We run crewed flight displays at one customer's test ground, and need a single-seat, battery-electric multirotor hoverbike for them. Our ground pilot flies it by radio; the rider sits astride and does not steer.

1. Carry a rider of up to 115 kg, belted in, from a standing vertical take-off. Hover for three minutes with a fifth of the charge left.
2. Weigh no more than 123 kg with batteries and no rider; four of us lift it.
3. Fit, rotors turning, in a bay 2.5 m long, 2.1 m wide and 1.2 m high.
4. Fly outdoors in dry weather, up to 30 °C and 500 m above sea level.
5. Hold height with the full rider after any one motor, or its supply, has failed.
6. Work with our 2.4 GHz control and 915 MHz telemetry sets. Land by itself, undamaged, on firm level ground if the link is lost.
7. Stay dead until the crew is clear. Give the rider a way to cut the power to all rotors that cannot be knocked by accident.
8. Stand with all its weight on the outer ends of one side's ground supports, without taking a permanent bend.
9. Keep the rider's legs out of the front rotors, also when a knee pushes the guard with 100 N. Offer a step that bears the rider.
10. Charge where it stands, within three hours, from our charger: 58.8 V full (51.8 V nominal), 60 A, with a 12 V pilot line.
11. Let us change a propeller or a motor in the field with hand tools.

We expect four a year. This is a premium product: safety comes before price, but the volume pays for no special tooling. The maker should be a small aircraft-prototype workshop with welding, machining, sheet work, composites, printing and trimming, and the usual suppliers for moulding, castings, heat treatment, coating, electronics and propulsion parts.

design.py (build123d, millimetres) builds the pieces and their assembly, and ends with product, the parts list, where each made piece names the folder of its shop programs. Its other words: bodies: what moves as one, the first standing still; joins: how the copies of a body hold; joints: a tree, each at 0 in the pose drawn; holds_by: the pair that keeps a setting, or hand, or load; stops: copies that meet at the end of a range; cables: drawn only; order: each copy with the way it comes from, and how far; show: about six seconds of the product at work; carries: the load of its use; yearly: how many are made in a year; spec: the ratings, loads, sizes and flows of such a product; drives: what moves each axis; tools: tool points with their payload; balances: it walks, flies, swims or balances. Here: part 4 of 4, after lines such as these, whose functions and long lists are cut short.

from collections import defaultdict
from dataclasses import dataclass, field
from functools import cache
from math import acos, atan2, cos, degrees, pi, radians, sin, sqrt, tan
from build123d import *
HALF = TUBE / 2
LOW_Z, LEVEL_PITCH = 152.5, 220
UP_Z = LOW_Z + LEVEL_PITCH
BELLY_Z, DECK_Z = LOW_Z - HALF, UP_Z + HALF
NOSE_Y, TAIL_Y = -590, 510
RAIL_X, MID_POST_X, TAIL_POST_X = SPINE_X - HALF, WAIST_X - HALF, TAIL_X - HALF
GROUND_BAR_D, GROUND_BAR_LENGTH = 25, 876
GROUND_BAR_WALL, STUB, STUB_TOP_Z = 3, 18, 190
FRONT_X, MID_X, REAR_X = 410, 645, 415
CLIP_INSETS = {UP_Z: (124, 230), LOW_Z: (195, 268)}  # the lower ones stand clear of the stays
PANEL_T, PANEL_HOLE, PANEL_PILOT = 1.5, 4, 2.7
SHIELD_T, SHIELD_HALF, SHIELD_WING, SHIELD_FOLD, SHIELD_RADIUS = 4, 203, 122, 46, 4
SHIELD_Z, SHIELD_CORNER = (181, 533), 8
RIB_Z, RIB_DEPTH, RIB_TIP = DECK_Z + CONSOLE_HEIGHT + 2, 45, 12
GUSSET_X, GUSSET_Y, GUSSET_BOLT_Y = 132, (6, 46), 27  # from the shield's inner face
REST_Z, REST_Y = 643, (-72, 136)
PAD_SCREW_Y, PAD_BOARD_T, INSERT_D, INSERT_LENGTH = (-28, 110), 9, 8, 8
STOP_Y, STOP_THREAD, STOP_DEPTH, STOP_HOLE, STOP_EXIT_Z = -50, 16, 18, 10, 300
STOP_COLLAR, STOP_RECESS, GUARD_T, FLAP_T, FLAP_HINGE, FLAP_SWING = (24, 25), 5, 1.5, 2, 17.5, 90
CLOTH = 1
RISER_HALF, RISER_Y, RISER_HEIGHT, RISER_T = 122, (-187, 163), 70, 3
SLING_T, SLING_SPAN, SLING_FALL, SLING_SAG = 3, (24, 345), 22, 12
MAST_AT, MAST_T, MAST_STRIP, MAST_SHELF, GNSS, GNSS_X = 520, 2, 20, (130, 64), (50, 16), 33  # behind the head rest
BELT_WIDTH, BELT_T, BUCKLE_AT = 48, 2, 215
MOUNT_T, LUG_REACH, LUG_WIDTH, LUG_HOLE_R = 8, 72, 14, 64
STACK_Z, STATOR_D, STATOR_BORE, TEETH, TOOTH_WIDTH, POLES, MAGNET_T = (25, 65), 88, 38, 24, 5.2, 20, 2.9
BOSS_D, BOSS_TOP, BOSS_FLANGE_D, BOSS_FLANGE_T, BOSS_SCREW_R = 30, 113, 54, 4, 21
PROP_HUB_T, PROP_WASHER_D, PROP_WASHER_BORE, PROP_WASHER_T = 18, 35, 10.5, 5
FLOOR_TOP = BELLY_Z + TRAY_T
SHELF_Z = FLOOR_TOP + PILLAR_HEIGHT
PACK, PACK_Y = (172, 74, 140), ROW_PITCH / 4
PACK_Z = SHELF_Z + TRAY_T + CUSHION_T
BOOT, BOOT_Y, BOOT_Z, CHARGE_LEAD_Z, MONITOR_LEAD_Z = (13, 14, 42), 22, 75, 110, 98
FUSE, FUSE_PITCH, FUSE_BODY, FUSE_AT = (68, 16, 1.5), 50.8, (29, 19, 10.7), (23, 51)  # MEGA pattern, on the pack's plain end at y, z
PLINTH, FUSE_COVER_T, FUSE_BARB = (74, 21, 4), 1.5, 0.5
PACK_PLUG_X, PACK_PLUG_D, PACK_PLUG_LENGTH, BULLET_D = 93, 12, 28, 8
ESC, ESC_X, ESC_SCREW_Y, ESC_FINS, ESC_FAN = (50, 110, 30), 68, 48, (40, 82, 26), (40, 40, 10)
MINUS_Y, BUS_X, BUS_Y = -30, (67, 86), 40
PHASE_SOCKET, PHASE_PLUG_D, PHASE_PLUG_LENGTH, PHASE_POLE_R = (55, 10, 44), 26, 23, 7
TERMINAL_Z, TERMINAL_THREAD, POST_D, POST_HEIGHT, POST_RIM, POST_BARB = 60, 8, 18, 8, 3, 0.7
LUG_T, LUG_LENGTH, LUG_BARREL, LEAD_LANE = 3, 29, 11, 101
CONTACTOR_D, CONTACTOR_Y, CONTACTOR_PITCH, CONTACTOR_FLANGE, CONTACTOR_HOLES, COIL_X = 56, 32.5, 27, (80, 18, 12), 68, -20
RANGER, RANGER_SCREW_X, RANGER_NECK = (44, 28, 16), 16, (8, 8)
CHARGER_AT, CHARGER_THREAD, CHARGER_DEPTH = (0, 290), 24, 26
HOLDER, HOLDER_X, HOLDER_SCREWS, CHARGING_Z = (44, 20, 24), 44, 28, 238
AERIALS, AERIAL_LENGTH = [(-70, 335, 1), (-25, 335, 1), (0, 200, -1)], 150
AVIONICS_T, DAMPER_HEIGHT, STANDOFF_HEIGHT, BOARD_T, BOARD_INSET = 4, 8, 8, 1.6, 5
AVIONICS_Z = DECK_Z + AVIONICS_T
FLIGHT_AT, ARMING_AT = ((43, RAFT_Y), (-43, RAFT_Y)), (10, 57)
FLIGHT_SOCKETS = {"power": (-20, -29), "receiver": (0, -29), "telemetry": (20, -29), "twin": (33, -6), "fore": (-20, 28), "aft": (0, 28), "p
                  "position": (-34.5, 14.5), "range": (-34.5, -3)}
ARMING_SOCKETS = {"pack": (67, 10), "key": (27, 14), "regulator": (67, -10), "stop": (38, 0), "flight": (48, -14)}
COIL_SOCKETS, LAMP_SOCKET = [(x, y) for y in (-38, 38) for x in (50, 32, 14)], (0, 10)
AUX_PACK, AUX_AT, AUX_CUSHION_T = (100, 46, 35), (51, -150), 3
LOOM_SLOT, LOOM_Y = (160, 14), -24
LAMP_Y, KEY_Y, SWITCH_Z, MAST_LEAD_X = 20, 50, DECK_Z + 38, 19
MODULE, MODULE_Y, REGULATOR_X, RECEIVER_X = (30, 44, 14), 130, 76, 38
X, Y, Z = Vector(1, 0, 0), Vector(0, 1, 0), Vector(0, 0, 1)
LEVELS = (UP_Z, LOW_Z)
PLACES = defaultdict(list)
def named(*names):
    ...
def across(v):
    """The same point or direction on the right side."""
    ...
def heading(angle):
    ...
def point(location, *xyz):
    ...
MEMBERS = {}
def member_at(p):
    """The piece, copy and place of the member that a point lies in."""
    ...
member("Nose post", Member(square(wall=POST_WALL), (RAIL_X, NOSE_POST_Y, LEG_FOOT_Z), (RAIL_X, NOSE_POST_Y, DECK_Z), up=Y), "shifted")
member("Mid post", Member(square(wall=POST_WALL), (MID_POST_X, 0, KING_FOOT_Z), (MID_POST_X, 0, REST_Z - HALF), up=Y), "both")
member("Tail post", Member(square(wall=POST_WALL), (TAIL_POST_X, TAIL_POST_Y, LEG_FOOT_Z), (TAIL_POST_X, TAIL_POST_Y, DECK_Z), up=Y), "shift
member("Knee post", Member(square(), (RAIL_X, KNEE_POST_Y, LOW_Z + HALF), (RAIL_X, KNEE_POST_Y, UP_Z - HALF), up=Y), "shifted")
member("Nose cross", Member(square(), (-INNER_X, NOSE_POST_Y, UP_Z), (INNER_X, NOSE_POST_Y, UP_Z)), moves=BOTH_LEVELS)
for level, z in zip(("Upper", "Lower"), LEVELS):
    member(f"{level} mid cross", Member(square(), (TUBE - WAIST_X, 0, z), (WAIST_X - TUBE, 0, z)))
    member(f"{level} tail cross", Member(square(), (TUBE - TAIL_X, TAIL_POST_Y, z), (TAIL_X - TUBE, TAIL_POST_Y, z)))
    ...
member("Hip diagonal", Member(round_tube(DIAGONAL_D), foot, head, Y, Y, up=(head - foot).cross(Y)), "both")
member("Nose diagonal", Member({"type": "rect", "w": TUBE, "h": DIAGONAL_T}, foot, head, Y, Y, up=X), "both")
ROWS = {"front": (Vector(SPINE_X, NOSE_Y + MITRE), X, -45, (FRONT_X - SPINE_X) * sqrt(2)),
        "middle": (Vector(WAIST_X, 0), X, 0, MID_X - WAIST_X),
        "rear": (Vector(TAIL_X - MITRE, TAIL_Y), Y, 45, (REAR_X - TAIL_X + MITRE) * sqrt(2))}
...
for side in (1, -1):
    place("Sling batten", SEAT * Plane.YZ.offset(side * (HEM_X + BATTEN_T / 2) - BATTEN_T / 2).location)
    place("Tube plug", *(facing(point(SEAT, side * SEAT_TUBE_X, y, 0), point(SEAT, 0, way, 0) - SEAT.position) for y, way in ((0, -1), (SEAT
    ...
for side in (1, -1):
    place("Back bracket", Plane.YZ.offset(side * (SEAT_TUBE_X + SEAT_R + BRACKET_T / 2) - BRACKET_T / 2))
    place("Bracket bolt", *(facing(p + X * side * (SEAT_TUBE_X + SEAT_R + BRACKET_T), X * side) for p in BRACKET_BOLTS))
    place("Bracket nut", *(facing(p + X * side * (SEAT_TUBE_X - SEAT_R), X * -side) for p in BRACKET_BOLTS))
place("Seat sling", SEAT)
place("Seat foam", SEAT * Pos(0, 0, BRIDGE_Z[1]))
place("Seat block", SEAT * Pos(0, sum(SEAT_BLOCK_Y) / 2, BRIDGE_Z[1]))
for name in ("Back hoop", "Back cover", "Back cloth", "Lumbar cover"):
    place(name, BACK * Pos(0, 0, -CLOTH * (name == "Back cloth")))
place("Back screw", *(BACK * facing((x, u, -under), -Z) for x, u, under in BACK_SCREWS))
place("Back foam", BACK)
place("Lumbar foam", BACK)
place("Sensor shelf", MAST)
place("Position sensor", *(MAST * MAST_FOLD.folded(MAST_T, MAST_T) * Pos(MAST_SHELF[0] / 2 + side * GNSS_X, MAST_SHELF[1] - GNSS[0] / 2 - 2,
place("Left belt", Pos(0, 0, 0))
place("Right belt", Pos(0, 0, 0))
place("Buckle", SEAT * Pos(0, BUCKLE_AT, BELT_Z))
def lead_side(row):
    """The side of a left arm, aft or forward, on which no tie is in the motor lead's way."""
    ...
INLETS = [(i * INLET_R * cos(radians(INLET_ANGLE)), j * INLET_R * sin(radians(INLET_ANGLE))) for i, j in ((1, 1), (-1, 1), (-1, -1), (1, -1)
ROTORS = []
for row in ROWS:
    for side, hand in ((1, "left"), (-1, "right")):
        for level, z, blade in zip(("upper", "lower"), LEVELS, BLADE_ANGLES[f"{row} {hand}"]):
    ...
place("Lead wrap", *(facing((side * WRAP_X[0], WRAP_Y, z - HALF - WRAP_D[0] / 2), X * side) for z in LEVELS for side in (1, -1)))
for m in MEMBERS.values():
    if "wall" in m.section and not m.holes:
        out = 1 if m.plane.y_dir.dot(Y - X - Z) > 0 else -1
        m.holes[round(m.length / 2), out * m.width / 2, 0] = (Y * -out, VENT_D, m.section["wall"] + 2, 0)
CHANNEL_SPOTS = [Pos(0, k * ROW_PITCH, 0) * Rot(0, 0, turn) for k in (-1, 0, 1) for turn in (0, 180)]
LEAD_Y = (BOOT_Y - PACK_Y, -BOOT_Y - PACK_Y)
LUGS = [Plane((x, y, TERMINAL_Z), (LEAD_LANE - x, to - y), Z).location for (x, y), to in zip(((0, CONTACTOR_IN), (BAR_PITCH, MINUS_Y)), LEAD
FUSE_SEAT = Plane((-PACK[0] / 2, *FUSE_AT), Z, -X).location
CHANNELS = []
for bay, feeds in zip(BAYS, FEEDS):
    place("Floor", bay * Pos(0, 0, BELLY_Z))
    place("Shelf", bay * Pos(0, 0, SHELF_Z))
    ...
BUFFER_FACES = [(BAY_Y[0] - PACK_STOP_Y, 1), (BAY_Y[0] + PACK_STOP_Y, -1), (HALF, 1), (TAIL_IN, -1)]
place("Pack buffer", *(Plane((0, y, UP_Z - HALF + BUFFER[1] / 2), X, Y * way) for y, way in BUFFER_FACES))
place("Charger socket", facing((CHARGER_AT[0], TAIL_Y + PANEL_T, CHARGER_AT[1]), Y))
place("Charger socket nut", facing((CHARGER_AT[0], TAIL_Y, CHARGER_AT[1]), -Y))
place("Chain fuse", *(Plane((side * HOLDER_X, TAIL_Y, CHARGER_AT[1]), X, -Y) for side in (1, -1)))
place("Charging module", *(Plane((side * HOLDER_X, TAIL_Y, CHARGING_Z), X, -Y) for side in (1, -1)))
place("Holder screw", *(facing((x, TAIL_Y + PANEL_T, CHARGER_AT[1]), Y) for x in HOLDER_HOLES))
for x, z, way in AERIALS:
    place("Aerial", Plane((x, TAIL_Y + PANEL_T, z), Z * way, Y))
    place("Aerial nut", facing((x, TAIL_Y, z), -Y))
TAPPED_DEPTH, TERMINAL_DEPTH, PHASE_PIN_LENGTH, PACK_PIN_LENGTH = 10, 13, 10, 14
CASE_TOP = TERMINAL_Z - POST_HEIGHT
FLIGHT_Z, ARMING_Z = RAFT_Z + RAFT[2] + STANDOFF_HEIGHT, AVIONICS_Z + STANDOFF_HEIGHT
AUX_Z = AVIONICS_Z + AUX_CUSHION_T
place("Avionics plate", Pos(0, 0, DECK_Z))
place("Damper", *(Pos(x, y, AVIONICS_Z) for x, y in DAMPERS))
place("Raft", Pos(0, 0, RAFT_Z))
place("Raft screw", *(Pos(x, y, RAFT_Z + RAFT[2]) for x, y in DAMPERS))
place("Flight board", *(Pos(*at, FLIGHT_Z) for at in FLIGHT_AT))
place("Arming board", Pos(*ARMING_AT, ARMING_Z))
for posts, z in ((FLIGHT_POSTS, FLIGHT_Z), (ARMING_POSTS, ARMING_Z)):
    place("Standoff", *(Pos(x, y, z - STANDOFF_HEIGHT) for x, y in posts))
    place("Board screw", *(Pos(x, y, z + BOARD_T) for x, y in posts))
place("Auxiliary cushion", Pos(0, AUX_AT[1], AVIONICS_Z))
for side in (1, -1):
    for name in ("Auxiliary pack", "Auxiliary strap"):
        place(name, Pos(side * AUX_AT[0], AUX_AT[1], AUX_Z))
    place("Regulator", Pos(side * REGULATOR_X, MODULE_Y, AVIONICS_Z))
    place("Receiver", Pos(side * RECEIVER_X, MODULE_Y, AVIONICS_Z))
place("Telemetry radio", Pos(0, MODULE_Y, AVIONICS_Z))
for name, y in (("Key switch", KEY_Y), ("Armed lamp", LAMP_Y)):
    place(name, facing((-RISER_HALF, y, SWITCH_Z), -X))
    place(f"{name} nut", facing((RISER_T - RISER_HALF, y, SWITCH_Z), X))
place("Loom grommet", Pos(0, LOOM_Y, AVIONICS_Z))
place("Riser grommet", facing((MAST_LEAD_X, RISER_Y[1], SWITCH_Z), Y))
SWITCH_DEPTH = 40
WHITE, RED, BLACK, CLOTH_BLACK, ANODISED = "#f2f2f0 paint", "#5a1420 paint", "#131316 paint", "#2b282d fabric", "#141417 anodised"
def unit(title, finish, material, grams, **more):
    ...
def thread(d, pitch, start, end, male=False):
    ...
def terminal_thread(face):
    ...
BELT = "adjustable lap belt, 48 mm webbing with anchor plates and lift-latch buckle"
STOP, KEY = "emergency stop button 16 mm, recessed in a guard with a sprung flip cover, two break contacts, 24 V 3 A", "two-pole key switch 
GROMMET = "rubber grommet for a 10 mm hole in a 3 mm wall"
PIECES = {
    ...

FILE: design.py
    "Battery pack": unit("lithium-polymer battery pack 14S 51.8 V 12 Ah 25 C in a hard case, with fuse seat, balancing, protection, thermistors, isolated CAN, and a charge port behind a fuse, "
                         "a 4.8 A constant-current limiter, a blocking diode and a two-pole relay", "#d9b521 plastic", "PVC", 4040,
                         threads=[terminal_thread(FUSE_SEAT * Pos(way * FUSE_PITCH / 2, 0, PLINTH[2])) for way in (1, -1)]),
    "Pack plug": unit("coded latching plug with one 8 mm bullet, 250 A, 300 A peak", "red plastic", "PA6", 10),
    "Motor plug": unit("keyed latching plug with three 8 mm bullets, 250 A, 300 A peak", "black plastic", "PA6", 30),
    "Cable lug": unit("crimp lug 25 mm2, M8, its barrel in heat-shrink sleeve", "tinned copper", "copper", 11),
    "Chain fuse": unit("fuse 40 A 80 V in a closed in-line holder with a second outlet", "black plastic", "PA6", 25,
                       threads=[thread(4, 0.7, (way * HOLDER_SCREWS / 2, 0, 0), (way * HOLDER_SCREWS / 2, 0, TAPPED_DEPTH)) for way in (1, -1)]),
    "Range sensor": unit("laser range finder 0.1 to 25 m with optical-flow camera, 5 V 0.15 A, serial", "black plastic", "ABS", 20,
                         threads=[thread(3, 0.5, (way * RANGER_SCREW_X, 0, 0), (way * RANGER_SCREW_X, 0, -6)) for way in (1, -1)]),
    "Position sensor": unit("GNSS receiver with patch aerial and three-axis compass, 5 V 0.1 A, serial and I2C", "black plastic", "ABS", 32),
    "Pack strap": unit("hook-and-loop battery strap, 16 mm webbing", "black fabric", "fabric", 15),
    "Charger socket": unit("panel socket M24 with cap, two poles 60 V 60 A and two for the charger's 12 V pilot", "black plastic", "PA6", 40, threads=[thread(CHARGER_THREAD, 1.5, (0, 0, 0), (0, 0, -10), True)]),
    "Charger socket nut": unit("panel nut M24 x 1.5", "black plastic", "PA6", 2, threads=[thread(CHARGER_THREAD, 1.5, (0, 0, 0), (0, 0, 4))]),
    "Auxiliary pack": unit("lithium-polymer battery pack 4S 14.8 V 3.3 Ah with balancing, protection, thermistor, and a charge port behind a fuse and a blocking diode", "#2a55a5 plastic", "PVC", 330),
    "Auxiliary strap": unit("hook-and-loop strap, 16 mm webbing", "black fabric", "fabric", 5),
    "Regulator": unit("DC regulator module 14.8 V to 5 V 3 A", "black plastic", "ABS", 30),
    "Receiver": unit("radio control receiver 2.4 GHz 5 V", "black plastic", "ABS", 18),
    "Telemetry radio": unit("telemetry radio 915 MHz 5 V with two serial ports", "black plastic", "ABS", 22),
    "Aerial": unit("right-angle whip aerial for 915 MHz and 2.4 GHz, bulkhead mount", "black plastic", "ABS", 14, threads=[thread(6, 0.75, (0, 0, 0), (0, 0, -8), True)]),
    "Aerial nut": unit("panel nut M6 x 0.75", "nickel", "brass", 0.5, threads=[thread(6, 0.75, (0, 0, 0), (0, 0, 2))]),
    "Damper": unit("silicone bobbin mount 8 x 8, 30 Shore A, M3 male and female", "black rubber", "silicone", 2, threads=[thread(3, 0.5, (0, 0, 0), (0, 0, -4), True), thread(3, 0.5, (0, 0, DAMPER_HEIGHT), (0, 0, 2.5))]),
    "Standoff": unit("hexagon standoff M3 x 8, male and female", "nickel", "brass", 1.7, threads=[thread(3, 0.5, (0, 0, 0), (0, 0, -5), True), thread(3, 0.5, (0, 0, STANDOFF_HEIGHT), (0, 0, 2.5))]),
    "Stop button": unit(STOP, "red plastic", "PA6", 16, threads=[thread(STOP_THREAD, 1, (0, 0, 0), (0, 0, -6), True)]),
    "Stop guard": unit(STOP, "black plastic", "PA6", 6),
    "Stop cover": unit(STOP, "red plastic", "PA6", 2),
    "Post grommet": unit(GROMMET, "black rubber", "rubber", 0.5),
    "Riser grommet": unit(GROMMET, "black rubber", "rubber", 0.5),
    "Key switch": unit(KEY, "chrome", "zinc", 45, threads=[thread(19, 1, (0, 0, 0), (0, 0, -14), True)]),
    "Key switch nut": unit("panel nut M19 x 1", "nickel", "brass", 5, threads=[thread(19, 1, (0, 0, 0), (0, 0, 4))]),
    "Armed lamp": unit("panel indicator lamp 12 mm, red LED with resistor, 12 to 24 V", "red plastic", "PC", 8, threads=[thread(12, 0.75, (0, 0, 0), (0, 0, -12), True)]),
    "Armed lamp nut": unit("panel nut M12 x 0.75", "nickel", "brass", 1.4, threads=[thread(12, 0.75, (0, 0, 0), (0, 0, 3))]),
    "Rail plug": unit("ribbed end plug for square tube 25 x 25 x 2.5", "white plastic", "HDPE", 4),
    "Charging module": unit("isolated charging module for 4S lithium-polymer packs, 36 to 75 V in, 16.8 V 2 A out, with input fuse", ANODISED, "aluminium", 45),
    "Loom grommet": unit("rubber edging for 4 mm plate, cut to length", "black rubber", "rubber", 4),
    "Pad insert": unit("knurled threaded insert for wood, M5, 8 x 8", "zinc steel", "steel", 2, threads=[thread(5, 0.8, (0, 0, 0), (0, 0, INSERT_LENGTH))]),
    "Left belt": unit(BELT, "#17171a fabric", "fabric", 110),
    "Right belt": unit(BELT, "#17171a fabric", "fabric", 110),
    "Buckle": unit(BELT, "chrome", "steel", 180),
}


# ---------------------------------------------------------------- joins

def welded_ends(name):
    """Each end of each copy of a member, with the member that it lands on. All frame joints are TIG welded."""
    m, joins = MEMBERS[name], []
    for label, spot in zip(named(name), PLACES[name]):
        for x, normal in zip((0, m.length), m.cuts()):
            if found := member_at(point(spot, *(X * x + normal))):
                joins.append([label, found[1], "weld"])
    return joins


def paired(first, second, how):
    return [[a, b, how] for a, b in zip(named(first), named(second), strict=True)]


JOINS = [join for name in FRAME for join in welded_ends(name)]
JOINS += [[label, member_at(Vector(x, y, UP_Z))[1], "weld"] for label, (x, y) in zip(named("Rail insert"), SEAT_BOLTS)]
JOINS += [[clip, arm, "weld"] for arm, clips in ARM_CLIPS.items() for clip in clips]
JOINS += [[label, member_at(Vector(x, y, LOW_Z))[1], "weld"] for label, y in zip(named("Bearer"), BEARER_Y) for x in (RAIL_X, -RAIL_X)]
JOINS += [[f"Foot plate-{k}", held, "weld"] for k in (1, 2) for held in (f"Front arm-{k + 2}", f"Nose post-{k}", f"Lower front rail-{k}")]
JOINS += [[tube, held, "weld"] for tube in named("Seat tube") for held in named("Seat pan", "Seat bridge", "Middle bridge", "Seat cross")] + [[label, "Seat pan-1", "weld"] for label in named("Seat bridge", "Middle bridge")]
JOINS += [[stay, "Shield-1", "glue"] for stay in named("Shield rib", "Shield gusset")]  # solvent cement along a machined edge
JOINS += [[plug, f"Seat tube-{k // 2 + 1}", "glue"] for k, plug in enumerate(named("Tube plug"))]
JOINS += paired("Pad foam", "Pad board", "glue") + paired("Pad cover", "Pad board", "glue") + paired("Shelf cushion", "Shelf", "glue")
JOINS += paired("Seat block", "Seat pan", "glue") + paired("Seat foam", "Seat block", "glue") + paired("Riser grommet", "Riser", "snap")
JOINS += [[sensor, "Sensor shelf-1", "glue"] for sensor in named("Position sensor")]  # foam tape, which keeps steel away from the compass
JOINS += [[module, "Tail panel-1", "glue"] for module in named("Charging module")]  # heat-conducting tape; the panel cools them
JOINS += [[plug, RAILS[k // 2], "press"] for k, plug in enumerate(named("Rail plug"))]
JOINS += [[insert, f"Pad board-{k // 2 + 1}", "press"] for k, insert in enumerate(named("Pad insert"))]
JOINS += [[f"{name}-1", "Back cloth-1", how] for name, how in (("Back cover", "sew"), ("Lumbar cover", "sew"), ("Back foam", "glue"), ("Lumbar foam", "glue"))]
JOINS += [[name, "Avionics plate-1", "glue"] for name in named("Auxiliary cushion", "Loom grommet", "Regulator", "Receiver", "Telemetry radio")]
JOINS += [[strap, held, "tie"] for strap, pack in zip(named("Auxiliary strap"), named("Auxiliary pack")) for held in (pack, "Avionics plate-1")] + [[grommet, held, "snap"] for grommet, held in zip(named("Post grommet"), ("Mid post-2", RAILS[1]))]
JOINS += [[label, member_at(Vector(0, y - way, UP_Z))[1], "glue"] for label, (y, way) in zip(named("Pack buffer"), BUFFER_FACES)]
for k, channel in enumerate(CHANNELS):
    of = {name: labels[0] for name, labels in channel.copies.items()}
    JOINS += [[plug, of[unit_name], "press"] for name, unit_name in (("Pack plug", "Battery pack"), ("Motor plug", "Controller")) for plug in channel.copies[name]]  # by hand, on sprung bullets; the latches are left out
    JOINS += [[boot, of[held], "snap"] for boot, held in zip(channel.copies["Terminal boot"], ("Contactor", "Controller") * 2)] + [[of["Fuse cover"], of["Battery pack"], "snap"]]
    JOINS += [[of["Pack strap"], held, "tie"] for held in (of["Battery pack"], f"Shelf-{k // len(CHANNEL_SPOTS) + 1}")]
for rotor in ROTORS:
    of = {name: labels[0] for name, labels in (rotor.fixed | rotor.turning).items()}
    JOINS += [[of["Stator core"], of["Carrier"], "glue"], [of["Magnet set"], of["Rotor ring"], "glue"], [of["Shaft"], of["Bell cap"], "press"]]
    JOINS += [[pin, of["Boss"], "press"] for pin in rotor.turning["Drive pin"]]  # m6 in H7, held captive by the propeller and its washer
    JOINS += [[of["Stator pin"], of["Carrier"], "glue"]]  # m6 in H7, set with the stator's retaining compound
    JOINS += [[ring, of["Carrier"], "glue"] for ring in rotor.fixed["Bearing outer"]]  # H7 with retaining compound
    JOINS += [[ring, of["Shaft"], "press"] for ring in rotor.turning["Bearing inner"]]  # ground to k5
    JOINS += [[label, member_at(rotor.base.position - Z)[1], "weld"] for label in rotor.fixed["Crush sleeve"]]


# ---------------------------------------------------------------- order of assembly
# Every machine screw that goes into a tapped hole takes medium thread locker; all nuts on bolts and shafts are self-locking.
# Motors: the shaft is pressed through both bearings with the lower inner ring on an anvil, so that the inner spacer backs the upper one and no ball is loaded.
#   Each bell is balanced on its shaft, with key and pins, in two planes to G6.3 (9 g mm), by epoxy putty inside the ring above the magnets and inside the skirt.
#   Each propeller is checked on a mandrel, and its nut goes a third of a turn past snug with the bell held, which presses the disc springs by 0.5 mm.
#   Each rotor is then run up to 9,000 rpm on a stand, and trimmed.
# Service: the packs are charged where they stand, through the socket on the tail. A side panel uncovers the plugs of packs and motors.
#   A propeller comes off by its nut. A motor comes off by two bolts and its plug, whose three bullets leave their shell and pass the clips one by one.
#   A pack's fuse lies under its clip-on cover, behind the other side's panel. A worn pack is unplugged and lifted out by its loop, once the deck, console or seat above it is off. The controllers lie under the shelves.

def put(labels, way=Z, travel=60):
    return {"put": [labels] if isinstance(labels, str) else list(labels), "from": tuple(way), "travel": travel}


def put_along(labels, *moves):
    return {"put": [labels] if isinstance(labels, str) else list(labels), "path": [tuple(move) for move in moves]}


def first(*labels):
    return {"put": list(labels)}


def axis_of(label, axis=Z):
    name, _, number = label.rpartition("-")
    spot = PLACES[name][int(number) - 1]
    return point(spot, *axis) - spot.position


def driven(labels, travel, axis=Z):
    """Steps for pieces that come in along their own axis; those that come from the same side share a step."""
    sides = defaultdict(list)
    for label in labels:
        sides[tuple(round(c, 6) + 0 for c in axis_of(label, axis))].append(label)
    return [put(same, way, travel) for way, same in sides.items()]


def frame_steps():
    steps = [first("Lower mid cross-1"), put("Mid post-1", X), put("Mid post-2", -X), put(named("Lower front rail", "Lower rear rail")), put(named("Nose post"), -Y), put("Nose cross-2", -Y),
             put(named("Lower hip"), -Z, 160), put(named("Tail post"), Y), put("Lower tail cross-1", Y), put(named("Lower shoulder"), -Z, 160), put(named("Bearer"), -Z, 140), put(named("Knee post", "Hip diagonal"), Z, 260),
             put("Nose diagonal-1", X), put("Nose diagonal-2", -X),
             put("Upper mid cross-1", Z, 300), put(named("Upper front rail", "Upper rear rail")), put(["Nose cross-1", *named("Pack stop")]), put("Upper tail cross-1"), put(named("Upper shoulder", "Upper hip"), Z, 300),
             put(RAILS + named("Rail insert"))]
    for arm, clips in ARM_CLIPS.items():
        steps += [{"group": arm, "steps": [first(arm), put(clips, -Z)]}, put("@" + arm, axis_of(arm, X), 450)]
    steps += [put(named("Crush sleeve")), put(named("Chord"), -Z, 160), put(named("Knee brace"), -Z, 140),
             put(named("Nose leg tie", "Tail leg tie", "King tie"), -Z, 80), put("Cross brace-1", -Z, 80), put("Cross brace-2", -Z, 80), put(["Front tie-2", "Rear tie-2", "Side tie-3", "Side tie-4"], -Z),
             put(named("Tie post")), put(["Front tie-1", "Rear tie-1", "Side tie-1", "Side tie-2"]),
             put(named("Middle stay", "Left front stay", "Right front stay", "Left rear stay", "Right rear stay"), -Z, 140), put(named("Foot plate"), -Y, 150)]
    for k, bar in enumerate(named(*GROUND_BARS)):
        stubs, bolts, nuts = (named(name)[2 * k:2 * k + 2] for name in ("Leg stub", "Fork bolt", "Fork nut"))
        steps += [{"group": bar, "steps": [first(bar), put(stubs), put(bolts, -Y), put(nuts, Y, 20)]}, put("@" + bar, -Z, STUB_TOP_Z)]
    return steps + driven(named("Leg bolt"), 25)


def bay_steps(k):
    channels, floor, posts = CHANNELS[6 * k:6 * k + 6], f"Floor-{k + 1}", slice(4 * k, 4 * k + 4)

    def of(*names):
        return [label for channel in channels for name in names for label in channel.copies[name]]

    wired = [first(floor), put(f"Range sensor-{k + 1}", -Z, 30), put(named("Sensor screw")[2 * k:2 * k + 2]), put(of("Controller", "Contactor"), Z, 80), put(of("Floor screw"), -Z, 30),
             put(of("Link bar", "Cable lug")), put(of("Terminal screw")), put(of("Terminal boot"))]
    steps = [{"group": floor, "steps": wired}, put("@" + floor, Z, 300), put(named("Pillar")[posts], Z, 260), put(f"Shelf-{k + 1}", Z, 180), put(named("Pillar screw")[posts], Z, 260),
             put(f"Shelf cushion-{k + 1}", Z, 180), *driven(named("Pack buffer")[2 * k:2 * k + 2], 30)]
    for channel in channels:
        pack = channel.copies["Battery pack"][0]
        fused = [step for name in ("Fuse", "Fuse screw", "Fuse cover") for step in driven(channel.copies[name], 20)]
        steps += [{"group": pack, "steps": [first(pack), *fused]}, put("@" + pack, Z, 180)]
    return steps + [{"put": of("Pack strap"), "in_place": "tied"}]


def pack_plug_step(label, at):
    """A plug comes in from the side, over its bay's diagonal or under it, and goes up into its socket."""
    bar, out = MEMBERS["Nose diagonal" if at.Y < 0 else "Hip diagonal"], X if at.X > 0 else -X
    under = bar.a.Z + (at.Y - bar.a.Y) * bar.along.Z / bar.along.Y > PACK_Z + 10
    return put_along(label, Z * -(PACK_PIN_LENGTH + 10), *([out * 15, Z * -90] if under else []), out * 200)


def plug_steps():
    return [*(put(plug, axis_of(plug, X), 90) for plug in named("Motor plug")), *(pack_plug_step(plug, spot.position) for plug, spot in zip(named("Pack plug"), PLACES["Pack plug"])),
            put("Post grommet-1", X, 20), put_along("Post grommet-2", Z * 8, Y * -100), {"put": named("Lead wrap"), "in_place": "wound"}]


def shield_steps():
    return [{"group": "shield", "steps": [first("Shield-1"), put(named("Shield rib", "Shield gusset"), Y, 150)]}, put_along("@shield", Y * 48, Z * 400),
            put(named("Shield washer")[1::2], Z, 20), *driven(named("Shield bolt"), 25), put(named("Shield washer")[::2], Y, 20), *driven(named("Shield nut"), 20), put_along("Console-1", Y * (RIB_DEPTH + 5), Z * 200)]


def panel_steps():
    steps = [put(named("Nose deck", "Tail deck"), Z, 350), put_along("Nose panel-1", Y * -20, Z * 400),
             {"group": "tail", "steps": [first("Tail panel-1"), put(named("Charger socket", "Aerial"), Y), put(named("Charger socket nut", "Aerial nut"), -Y),
                                         put(named("Chain fuse", "Charging module"), -Y), put(named("Holder screw"), Y)]}, put_along("@tail", Y * 30, Z * 400)]
    for k, side in ((1, 1), (2, -1)):
        steps += [put_along(f"{name}-{k}", Z * 10, Y * way * 120, Z * 350) for name, way in (("Shoulder cover", -1), ("Hip cover", 1))]
        steps += [put_along(f"{name}-{k}", axis_of(f"{name}-{k}") * side * 4, Z * 12, Vector(side * 30, shift), Z * 400) for name, shift in (("Nose side", 32), ("Shoulder side", -60))]
        steps += [put_along(f"Hip side-{k}", axis_of(f"Hip side-{k}") * side * 25, Z * 400)]
    return steps + driven(named("Panel screw", "Step screw"), 40)

def seat_steps():
    up = axis_of("Back hoop-1")
    steps = [{"group": "avionics", "steps": [first("Avionics plate-1"), put(named("Damper", "Loom grommet", "Auxiliary cushion", "Regulator", "Receiver", "Telemetry radio")), put(named("Raft", "Auxiliary pack")),
                                             {"put": named("Auxiliary strap"), "in_place": "tied"}, put(named("Raft screw", "Standoff")), put(named("Flight board", "Arming board")), put(named("Board screw"))]},
             put("@avionics", Z, 300), put(named("Seat sleeve")),
             {"group": "riser", "steps": [first("Riser-1"), put(named("Armed lamp", "Key switch"), -X), put(named("Armed lamp nut", "Key switch nut"), X, 50),
                                          put("Riser grommet-1", Y, 20)]}, put("@riser", Z, 300),
             {"group": "seat frame", "steps": [first("Seat pan-1"), put("Middle bridge-1", axis_of("Seat sling-1"), 120), put(named("Seat tube")), put("Seat bridge-1", -axis_of("Seat sling-1", Y), 80), put("Seat cross-1", axis_of("Seat sling-1", Y)),
                                               *driven(named("Tube plug"), 20)]}, put("@seat frame", Z, 250), put(named("Seat bolt")[:2], Z, 250),
             put("Seat block-1", Z, 150), put("Seat foam-1", Z, 100),
             {"group": "sling", "steps": [first("Seat sling-1"), put(named("Sling batten"), axis_of("Seat sling-1", Y), 340)]}, put("@sling", Z, 200),
             *driven(named("Sling screw"), 25), put(named("Left belt", "Right belt", "Buckle"), Z, 220), put(named("Seat bolt")[2:], Z, 250),
             {"group": "back", "steps": [first("Back cloth-1"), put(named("Back hoop", "Back foam", "Lumbar foam"), up), put("Back cover-1", up), put("Lumbar cover-1", up),
                                         put("Sensor shelf-1", -up), put(named("Back screw"), -up), put_along(named("Position sensor"), Z * 3, Y * 80)]},
             put("Back bracket-1", X, 15), put("Back bracket-2", -X, 15), put("@back", Z, 200), *driven(named("Bracket bolt"), 45), *driven(named("Bracket nut"), 15)]
    steps.append(put(named("Stop button", "Stop guard", "Stop cover"), -X))
    for k, (board, foam, cover) in enumerate(zip(named("Pad board"), named("Pad foam"), named("Pad cover"))):
        steps += [{"group": board, "steps": [first(board), put(named("Pad insert")[2 * k:2 * k + 2], -Z), put(foam), put(cover)]}, put("@" + board)]
    return steps + [put(named("Pad screw"), -Z, 40), *driven(named("Rail plug"), 20)]


def motor_steps(rotor):
    of, bell, motor = rotor.fixed | rotor.turning, f"{rotor.name} bell", f"{rotor.name} motor"
    outward = point(rotor.base, 1, 0, 0) - rotor.base.position
    bearings = list(zip(of["Bearing outer"], of["Bearing inner"]))
    return [{"group": bell, "steps": [first(*of["Rotor ring"]), put(of["Magnet set"]), put(of["Bell cap"]), put(of["Skirt"], -Z), *driven(of["Bell screw"], 12), put(of["Shaft"], -Z, 150),
                                      *driven(of["Shaft key"], 15, X), put(of["Boss"], Z, 80), put(of["Boss screw"], Z, 80), put(of["Drive pin"])]},
            {"group": motor, "steps": [first(*of["Carrier"]), put(bearings[1], -Z, 70), put(of["Bearing spacer"], -Z, 70), put(of["Inner spacer"], -Z, 70), put(bearings[0], -Z),
                                       put(of["Stator pin"], -outward, 40), put(of["Stator core"] + of["Winding"], Z, 70),
                                       put("@" + bell, Z, 90), put(of["Collar"], -Z), put(of["Collar screw"], -Z), put(of["Motor mount"], -Z), put(of["Carrier screw"], -Z)]},
            put_along("@" + motor, Z * 10, outward * 200), put(of["Mount washer"], -Z, 10), put(of["Mount bolt"], -Z, 45)]


def propeller_steps(rotor):
    outward = point(rotor.base, 1, 0, 0) - rotor.base.position
    blades = rotor.turning["Upper propeller" if rotor.z == UP_Z else "Lower propeller"]
    return [put_along(labels, Z * lift, outward * 400) for labels, lift in ((blades, 43), (rotor.turning["Prop washer"], 26), *((spring, 21) for spring in rotor.turning["Disc spring"]), (rotor.turning["Prop nut"], 20))]


BOTTOM_UP = sorted(ROTORS, key=lambda rotor: rotor.z)
ORDER = [*frame_steps(), *bay_steps(0), *bay_steps(1), *(step for rotor in BOTTOM_UP for step in motor_steps(rotor)), *plug_steps(),
         *shield_steps(), *panel_steps(), *seat_steps(), *(step for rotor in BOTTOM_UP for step in propeller_steps(rotor))]


# ---------------------------------------------------------------- cables

def rounded_way(corners, radius):
    """The ends of the straight runs between corners that are rounded to a radius, each with its direction."""
    corners = [Vector(c) for c in corners]
    runs = [b - a for a, b in zip(corners, corners[1:])]
    ways = [run.normalized() for run in runs]
    cuts = [0, *(radius * tan(acos(min(a.dot(b), 1)) / 2) for a, b in zip(ways, ways[1:])), 0]
    spots = []
    for k, (run, way) in enumerate(zip(runs, ways)):
        share = min(1, run.length / max(cuts[k] + cuts[k + 1], 1e-6))
        ends = [corners[k] + way * cuts[k] * share, corners[k + 1] - way * cuts[k + 1] * share]
        for p in ends:
            if not spots or (p - spots[-1][0]).length > 1:
                spots.append((p, way))
    return spots


def laid(d, colour, spots):
    return {"d": d, "finish": f"{colour} rubber", "through": [["frame", [round(c, 1) for c in p], [round(c, 3) for c in way]] for p, way in spots]}


def cable(d, colour, *corners):
    """A cable along straight runs, its corners rounded to three diameters."""
    return laid(d, colour, rounded_way(corners, 3.05 * d))


CORE_D = 8.7  # 25 mm2 in thin-wall silicone, 180 C
CORE_R = CORE_D / sqrt(3)


def three_cores(corners, clip):
    """Three cores that lie together along one way without twisting; two lie against the arm where they pass a clip."""
    spots = rounded_way(corners, 3.05 * CORE_D + CORE_R)
    start = min(range(len(spots)), key=lambda k: (spots[k][0] - clip).length + 100 * abs(spots[k][1].Z))
    down = {start: -Z}
    for before, k in [*((k - 1, k) for k in range(start + 1, len(spots))), *((k + 1, k) for k in reversed(range(start)))]:
        a, b = spots[before][1], spots[k][1]
        down[k] = down[before] - (a + b) * (down[before].dot(b) / (1 + a.dot(b)))
    return [laid(CORE_D, "black", [(p + (down[k] * cos(turn) + way.cross(down[k]) * sin(turn)) * CORE_R, way) for k, (p, way) in enumerate(spots)]) for turn in (0, 2 * pi / 3, 4 * pi / 3)]


LANE_X, PHASE_Z, CLIP_DROP = 110, FLOOR_TOP + PHASE_SOCKET[2], HALF + 7.5
UNDER_UP, UNDER_LOW, ON_RAIL = UP_Z - HALF - 10, BELLY_Z - 10, LOW_Z + HALF + 10
# The left motor leads' ways to their arms: the x at which each turns after leaving its plug, then its corners
# Inside the body all leads are tied to the tubes and pillars beside them; the ties are left out
INSIDE_WAYS = {("front", UP_Z): (LANE_X, [(LANE_X, -470, UNDER_UP), (LANE_X, -522, UNDER_UP), (138, -554, UNDER_UP)]),
               ("front", LOW_Z): (LANE_X, [(LANE_X, -350, ON_RAIL), (LANE_X, -488, ON_RAIL), (60, -534, 186), (60, -544, 120), (137, -548, UNDER_LOW)]),
               ("middle", LOW_Z): (125, [(150, -55, 180), (180, -25, UNDER_LOW), (265, -23, UNDER_LOW)]),
               ("middle", UP_Z): (150, [(170, -23, UNDER_UP), (265, -23, UNDER_UP)]),
               ("rear", UP_Z): (125, [(125, 340, UNDER_UP), (LANE_X, 440, UNDER_UP), (LANE_X, 524, UNDER_UP)]),
               ("rear", LOW_Z): (140, [(138, 465, UNDER_LOW), (133, 525, UNDER_LOW)])}
ARM_ENTRY = {"front": 28, "middle": 35, "rear": 30}  # how far from the root a lead comes under its arm


def motor_leads(channel):
    """The stator's three leads: from their plug in the controller, along the arm's clips, and up through an inlet."""
    row, z, aside = channel.row, channel.z - CLIP_DROP, INLETS[0][1] * lead_side(channel.row)
    plug, (turn, inside), clip = point(channel.at, *(Vector(PHASE_SOCKET) + X * PHASE_PLUG_LENGTH)), INSIDE_WAYS[row, channel.z], CLIP_INSETS[channel.z][0]
    corners = [Vector(abs(plug.X), plug.Y, PHASE_Z), Vector(turn, plug.Y, PHASE_Z), *map(Vector, inside), on_arm(row, ROWS[row][3] - ARM_ENTRY[row], z), on_arm(row, clip - 16, z),
               on_arm(row, clip - 52, z, aside), on_arm(row, INLETS[0][0], z, aside), on_arm(row, INLETS[0][0], channel.z + HALF + MOUNT_T, aside)]
    corners = [c if channel.side > 0 else across(c) for c in corners]
    return three_cores(corners, corners[-4])


def power_leads(channel):
    """From the lugs on the contactor and on the controller's minus post up to the pack's plugs."""
    low, top = TERMINAL_Z + LUG_BARREL / 2, PACK_Z + BOOT_Z - PACK_PLUG_LENGTH - FLOOR_TOP
    way = ((LEAD_LANE, low), (LEAD_LANE, low + 36), (PACK_PLUG_X, top - 20), (PACK_PLUG_X, top))
    return [cable(CORE_D, colour, point(channel.at * lug, LUG_LENGTH, 0, LUG_BARREL / 2), *(point(channel.at, x, y, z) for x, z in way)) for colour, lug, y in zip(("red", "black"), LUGS, LEAD_Y)]


WIRE_D, CHARGE_LEAD_D, LOOM_Z, UNDER_SHELF_Z = 3, 8, DECK_Z + 56, SHELF_Z - 6


def on_flight_board(side, socket):
    return Vector(*FLIGHT_AT[side < 0], FLIGHT_Z + BOARD_T + 8) + Vector(FLIGHT_SOCKETS[socket])


def on_arming_board(side, socket):
    return Vector(ARMING_AT[0] + side * socket[0], ARMING_AT[1] + socket[1], ARMING_Z + BOARD_T + 8)


def over(p):
    return Vector(p.X, p.Y, LOOM_Z)


def wire(colour, a, b):
    """A lead between two upright plugs in the riser."""
    return cable(WIRE_D, colour, a, over(a), over(b), b)


def dropped(colour, plug, x, z, *corners):
    """A lead from a plug in the riser down through the loom's slot, which lies between two cross members that no pack can pass."""
    return cable(WIRE_D, colour, plug, over(plug), (x, LOOM_Y, LOOM_Z), (x, LOOM_Y, z), *corners)


def side_of(channels, side):
    """One side's channels, from the middle of the craft outward."""
    return sorted((c for c in channels if c.side == side), key=lambda c: abs(c.at.position.Y))


def bay_leads(k):
    """A pair to each contactor's coil. Each flight board's bus is one line through the bay's six controllers: out along its own side and back along the other."""
    channels, leads = CHANNELS[6 * k:6 * k + 6], []
    for side, x, z in zip((1, -1), BUS_X, (UNDER_SHELF_Z - 3, UNDER_SHELF_Z)):
        for j, channel in enumerate(side_of(channels, side)):
            coil, lane = point(channel.at, COIL_X, CONTACTOR_Y, CASE_TOP), side * (8 + 4 * k + 8 * j)
            leads.append(dropped("yellow", on_arming_board(side, COIL_SOCKETS[3 * k + 2 - j]), lane, UNDER_SHELF_Z, (lane, coil.Y - 25 * (2 * k - 1), UNDER_SHELF_Z), (coil.X, coil.Y, UNDER_SHELF_Z), coil))
        sockets = [point(c.at, x, BUS_Y, ESC[2] + 4) for c in side_of(channels, side) + side_of(channels, -side)[::-1]]
        ins, outs = ([p + Y * way * 4 * (2 * k - 1) * (1 if j < 3 else -1) for j, p in enumerate(sockets)] for way in (-1, 1))
        leads.append(dropped("white", on_flight_board(side, ("fore", "aft")[k]), side * (46 + 4 * k), z, (ins[0].X, ins[0].Y, z), ins[0]))
        leads += [cable(WIRE_D, "white", a, (a.X, a.Y, z), (b.X, b.Y, z), b) for a, b in zip(outs, ins[1:])]
    return leads


def charge_leads(side):
    """Two 4 mm2 cores and the pilot pair, from the socket on the tail through a fuse and the six packs of one side.
    Those packs' monitor bus is a lead of its own, which goes to that side's flight board and nowhere else."""
    x, z, bus, y, reach = side * (PACK_PLUG_X + 0.5), PACK_Z + CHARGE_LEAD_Z, PACK_Z + MONITOR_LEAD_Z, TAIL_Y - 18, BOOT_Y + BOOT[1] / 2
    packs = sorted((point(c.at, 0, -PACK_Y, 0).Y for c in CHANNELS if c.side == side), reverse=True)
    socket, fuse_in, fuse_out = ((side * u, y, CHARGER_AT[1]) for u in (CHARGER_THREAD / 2 - 2, HOLDER_X - HOLDER[0] / 2, HOLDER_X + HOLDER[0] / 2))
    leads = [cable(CHARGE_LEAD_D, "orange", socket, fuse_in), cable(CHARGE_LEAD_D, "orange", fuse_out, (x, y, CHARGER_AT[1]), (x, y, z), (x, packs[0] + reach, z))]
    # From the fuse's second outlet down to the charging module
    leads.append(cable(CHARGE_LEAD_D, "orange", *((side * HOLDER_X, TAIL_Y - MODULE[2] / 2, h) for h in (CHARGER_AT[1] - HOLDER[1] / 2, CHARGING_Z + MODULE[1] / 2))))
    leads += [cable(d, colour, (x, a - reach, h), (x, b + reach, h)) for d, colour, h in ((CHARGE_LEAD_D, "orange", z), (WIRE_D, "white", bus)) for a, b in zip(packs, packs[1:])]
    return leads + [dropped("white", on_flight_board(side, "packs"), side * 60, bus - 6, (x, LOOM_Y, bus - 6), (x, LOOM_Y - 20, bus), (x, packs[3] + reach, bus))]


def sensor_leads(side):
    """Each flight board's own range sensor under a bay, and its own position sensor behind the head rest."""
    ranger, puck = (PLACES[name][side < 0] for name in ("Range sensor", "Position sensor"))
    low, neck, plug, x = UNDER_SHELF_Z - 3, point(ranger, 0, 0, RANGER_NECK[1]), on_flight_board(side, "position"), MAST_LEAD_X + 1.6 * side
    up_the_back = [point(BACK, u, v, -CLOTH - lift) for u, v, lift in ((x, 150, 2), (side * 85, MAST_AT - 60, 2), (side * 85, MAST_AT - 20, 8))]
    port = point(puck, side * GNSS[0] / 2, 0, GNSS[1] / 3)
    return [dropped("grey", on_flight_board(side, "range"), side * 38, low, (0, neck.Y + side * 40, low), (0, neck.Y, low), neck),
            cable(WIRE_D, "black", plug, over(plug), (x, RISER_Y[1] - 50, LOOM_Z), (x, RISER_Y[1] - 20, SWITCH_Z), (x, RISER_Y[1] + 22, SWITCH_Z), *up_the_back, (side * 85, port.Y, port.Z), port)]


def aerial_leads():
    leads, y = [], TAIL_Y - 28
    for module, lane, (x, z, _) in zip((-RECEIVER_X, 0, RECEIVER_X), (-4, 4, 0), AERIALS):
        way = [(lane, y, UNDER_SHELF_Z), (x, y, z)] if z > UNDER_SHELF_Z else [(lane, y - 20, UNDER_SHELF_Z), (x, y, z)]
        leads.append(dropped("black", Vector(module, MODULE_Y + 14, AVIONICS_Z + MODULE[2]), lane, UNDER_SHELF_Z, *way, (x, TAIL_Y + PANEL_T - 8, z)))
    return leads


def riser_leads(side):
    """One of the two control channels, each with a pack, regulator, receiver and flight board of its own."""
    def arming(name):
        return on_arming_board(side, ARMING_SOCKETS[name])

    regulator, receiver, radio = (Vector(side * x, MODULE_Y - 14, AVIONICS_Z + MODULE[2]) for x in (REGULATOR_X, RECEIVER_X, 6))
    pack, key = Vector(side * AUX_AT[0], AUX_AT[1], AUX_Z + AUX_PACK[2]), Vector(SWITCH_DEPTH - RISER_HALF, KEY_Y + 3 * side, SWITCH_Z)
    leads = [wire(colour, pack + X * side * 30 + Y * y, arming("pack") + Y * y) for colour, y in (("red", -2), ("black", 2))]
    leads += [wire("red", arming("regulator"), regulator + X * 5), wire("red", regulator - X * 5, on_flight_board(side, "power")),
              wire("white", radio, on_flight_board(side, "telemetry")), wire("yellow", arming("flight"), on_flight_board(side, "arming"))]
    leads += [wire(colour, receiver + X * x, on_flight_board(side, "receiver") + X * x) for colour, x in (("black", -3), ("red", 0), ("white", 3))]
    leads.append(cable(WIRE_D, "yellow", key, key + X * 20, (arming("key").X, arming("key").Y, SWITCH_Z), arming("key")))
    leads.append(dropped("red", pack - X * side * 30, side * 33, UNDER_SHELF_Z, (side * 33, TAIL_Y - MODULE[2], UNDER_SHELF_Z)))  # to its charging module
    x, y = 1.6 * side - MID_POST_X, 1.6 * side
    return leads + [dropped("yellow", arming("stop"), 2 * side - 68, STOP_EXIT_Z, (-130, y, STOP_EXIT_Z), (x, y, STOP_EXIT_Z), (x, y, REST_Z), (x, STOP_Y + STOP_THREAD / 2 - 1, REST_Z))]


def shared_leads():
    lamp, plug = Vector(SWITCH_DEPTH - RISER_HALF, LAMP_Y, SWITCH_Z), on_arming_board(1, LAMP_SOCKET)
    return [wire("white", on_flight_board(1, "twin"), on_flight_board(-1, "twin")), cable(WIRE_D, "yellow", lamp, lamp + X * 20, (plug.X, plug.Y, SWITCH_Z), plug)]

# Supply rails
#   51.8 V (58.8 V full), twelve separate channels, one to a motor: 145 A each in the hover, 280 A for seconds at full thrust. From the cells (300 A) plus goes through the 250 A fuse on the pack,
#     by a 25 mm2 lead to the 250 A contactor and by a link bar to the 80 V controller; minus goes by a 25 mm2 lead to the controller. Every bolted joint has a boot or cover. Nothing is joined to the frame.
#   58.8 V, 60 A, only while a charger is plugged in: the socket on the tail feeds a chain along each side through a 40 A fuse. Each pack takes 4.8 A from it through a fuse, a current limiter, a blocking diode
#     and a two-pole relay, which the charger's 12 V pilot closes and the pack opens when it is full or hot. Without the charger, socket and chains are dead, and no pack is joined to another at either pole.
#     Each pack balances its cells and reports their volts and temperatures on its side's monitor bus (CAN, 125 kbit/s), which is isolated at the packs and at its one flight board,
#     and shares no lead or plug with the charge chain. In flight a pack warns, and only its fuse cuts it off.
#   14.8 V, two channels, each able to carry all 2 A (6 A for the 0.1 s in which the coils pull in): an auxiliary pack, a 5 A fuse and one pole of the key feed a regulator and, through one pole of the stop
#     button, a transistor that the channel's flight board switches. Each contactor's coil (0.13 A), and the armed lamp, takes from both channels through two diodes and has a 0.5 A fuse of its own.
#     Each flight board measures its channel behind the stop button. Each pack balances itself, and is charged by an isolated 16.8 V module on the tail panel, which its side's charge chain feeds.
#   5 V, two channels, 0.7 A each: a regulator feeds one flight board, which feeds its own receiver and, each through a fuse, its position sensor, its range sensor, its monitor bus and the telemetry
#     radio's port, and makes 3.3 V for its gyroscopes, accelerometers and barometer.
# Arming: the key only wakes the boards. The contactors close on a command by radio, once the crew is clear, and open on another. The pilot's stop button, once its cover is hooked open, opens all twelve;
#   releasing it closes them again at once in the air, and never on the ground. A lost radio link, a low pack or any failed channel commands a landing: either board stops the drift by satellite
#   velocity and optical flow, holds its heading by compass, and comes down at 0.5 m/s by its range finder.
# Motors: each has its own controller and three 25 mm2 leads (0.043 N m/A: 10 N m at 230 A, 13 N m at 300 A); there are no brakes or encoders. Each controller feeds its own fan.
#   It weighs 258 kg with its leads and full payload, and hovers at 7,300 rpm with 8.4 N m on each rotor. 8,700 rpm take 12.3 N m and 44 V. Lift in trim about all three axes, less 3.8 % of download:
#   376 kg with all rotors and 322 kg with any one channel dead; at 30 C and 500 m, 335 and 288 kg.
#   Each flight board has a CAN bus of its own through all twelve controllers, with a terminator in the last one of each bay. A controller obeys the left board, and the right one if that falls silent;
#   the twin lead is a serial line by which each board watches the other.
#   Sockets on a flight board are of one kind only where a swap does no harm: two-way for 5 V in, three-way for signal pairs, four-way for serial ports of one pin-out, five-way for the receiver,
#   six-way for the position sensor (all JST XA); the arming lead alone has JST JWPF plugs.
#   A thin lead of several cores is drawn as one, and the motor leads' sleeve is left out
CABLES = [*(lead for channel in CHANNELS for lead in motor_leads(channel) + power_leads(channel)), *bay_leads(0), *bay_leads(1),
          *(lead for side in (1, -1) for lead in charge_leads(side) + riser_leads(side) + sensor_leads(side)), *aerial_leads(), *shared_leads()]

PAYLOAD_KG, TAKE_OFF_KG, ROTOR_RPM, FULL_THRUST = 115, 258, 8700, 376
PILOT = round(9.81 * PAYLOAD_KG)
# The sling's pull on each side tube, a push on a wing's edge at each rotor plane, the pilot standing on the nose deck, a foot on a tread's gusset,
# the whole weight on the ground bars' left tips, and an upper rotor's full thrust
WING_EDGE = Vector(SHIELD_HALF, NOSE_Y + SHIELD_T) + heading(SHIELD_FOLD) * (SHIELD_WING - SHIELD_CORNER)
LOADS = [*({"on": tube, "newtons": round(PILOT / 2 / sin(radians(SLING_FALL))), "way": tuple(Vector(-side * cos(radians(SLING_FALL)), 0, -sin(radians(SLING_FALL))))} for tube, side in zip(named("Seat tube"), (1, -1))),
         *({"on": "Shield-1", "newtons": 100, "way": tuple(heading(SHIELD_FOLD - 90)), "at": tuple(WING_EDGE + Z * (z + HALF + BOSS_TOP + PROP_HUB_T / 2))} for z in LEVELS),
         {"on": "Nose deck-1", "newtons": PILOT, "way": (0, 0, -1)},
         {"on": "Shield gusset-1", "newtons": PILOT, "way": (0, 0, -1), "at": (FOOT_MIDDLE, NOSE_Y + SHIELD_T + GUSSET_BOLT_Y, TREAD_Z + SHIELD_T)},
         *({"on": f"{name}-1", "newtons": round(9.81 * TAKE_OFF_KG / 2), "way": (0, 0, 1), "at": (GROUND_BAR_LENGTH / 2, y, 0)} for name, (_, y, _) in GROUND_BARS.items()),
         {"on": "Middle arm-1", "newtons": FULL_THRUST, "way": (0, 0, 1), "at": (MID_X, 0, DECK_Z)}]


def spin(turns):
    """Upper rotors turn clockwise from above, lower ones anticlockwise."""
    return {rotor.name: 360 * turns * (-1 if rotor.z == UP_Z else 1) for rotor in ROTORS}


product = {
    "name": "Single-seat multirotor hoverbike",
    "yearly": 4,
    "pieces": PIECES,
    "bodies": {"frame": ["Lower mid cross-1"], "stop cover": ["Stop cover-1"], **{f"{rotor.name} rotor": [label for labels in rotor.turning.values() for label in labels] for rotor in ROTORS}},
    "joins": JOINS,
    "joints": [{"name": rotor.name, "type": "hinge", "on": "frame", "moves": f"{rotor.name} rotor", "at": tuple(point(rotor.base, 0, 0, sum(STACK_Z) / 2)), "axis": [0, 0, 1]} for rotor in ROTORS]
    + [{"name": "stop cover", "type": "hinge", "on": "frame", "moves": "stop cover", "at": tuple(point(GUARD, *FLAP_PIVOT)), "axis": [0, 0, -1], "range": [0, FLAP_SWING], "holds_by": ["Stop guard-1", "Stop cover-1"]}],
    "stops": [{"joint": "stop cover", "at": at, "between": ["Stop cover-1", other]} for at, other in ((0, "Stop button-1"), (FLAP_SWING, "Stop guard-1"))],
    "drives": [{"joint": rotor.name, "by": [rotor.fixed["Stator core"][0], rotor.turning["Magnet set"][0]], "rated": 10, "peak": 13, "speed": 6 * ROTOR_RPM, "brake": False} for rotor in ROTORS],
    "tools": [{"on": "Seat pan-1", "at": tuple(point(SEAT, 0, BUCKLE_AT, 0)), "payload_kg": PAYLOAD_KG}],
    # At worst the sling hangs all the pilot's weight on the side tubes, with no help from the foam; its inward pull stands among the loads
    "carries": [{"on": named("Seat tube"), "newtons": PILOT}],
    "balances": True,
    "cables": CABLES,
    "order": ORDER,
    "show": [{"move": spin(1), "seconds": 2}, {"move": spin(7), "seconds": 3, "steady": True}, {"move": spin(8), "seconds": 1.5}],
    "spec": {"grams": 123000, "volts": 51.8, "loads": LOADS},
}
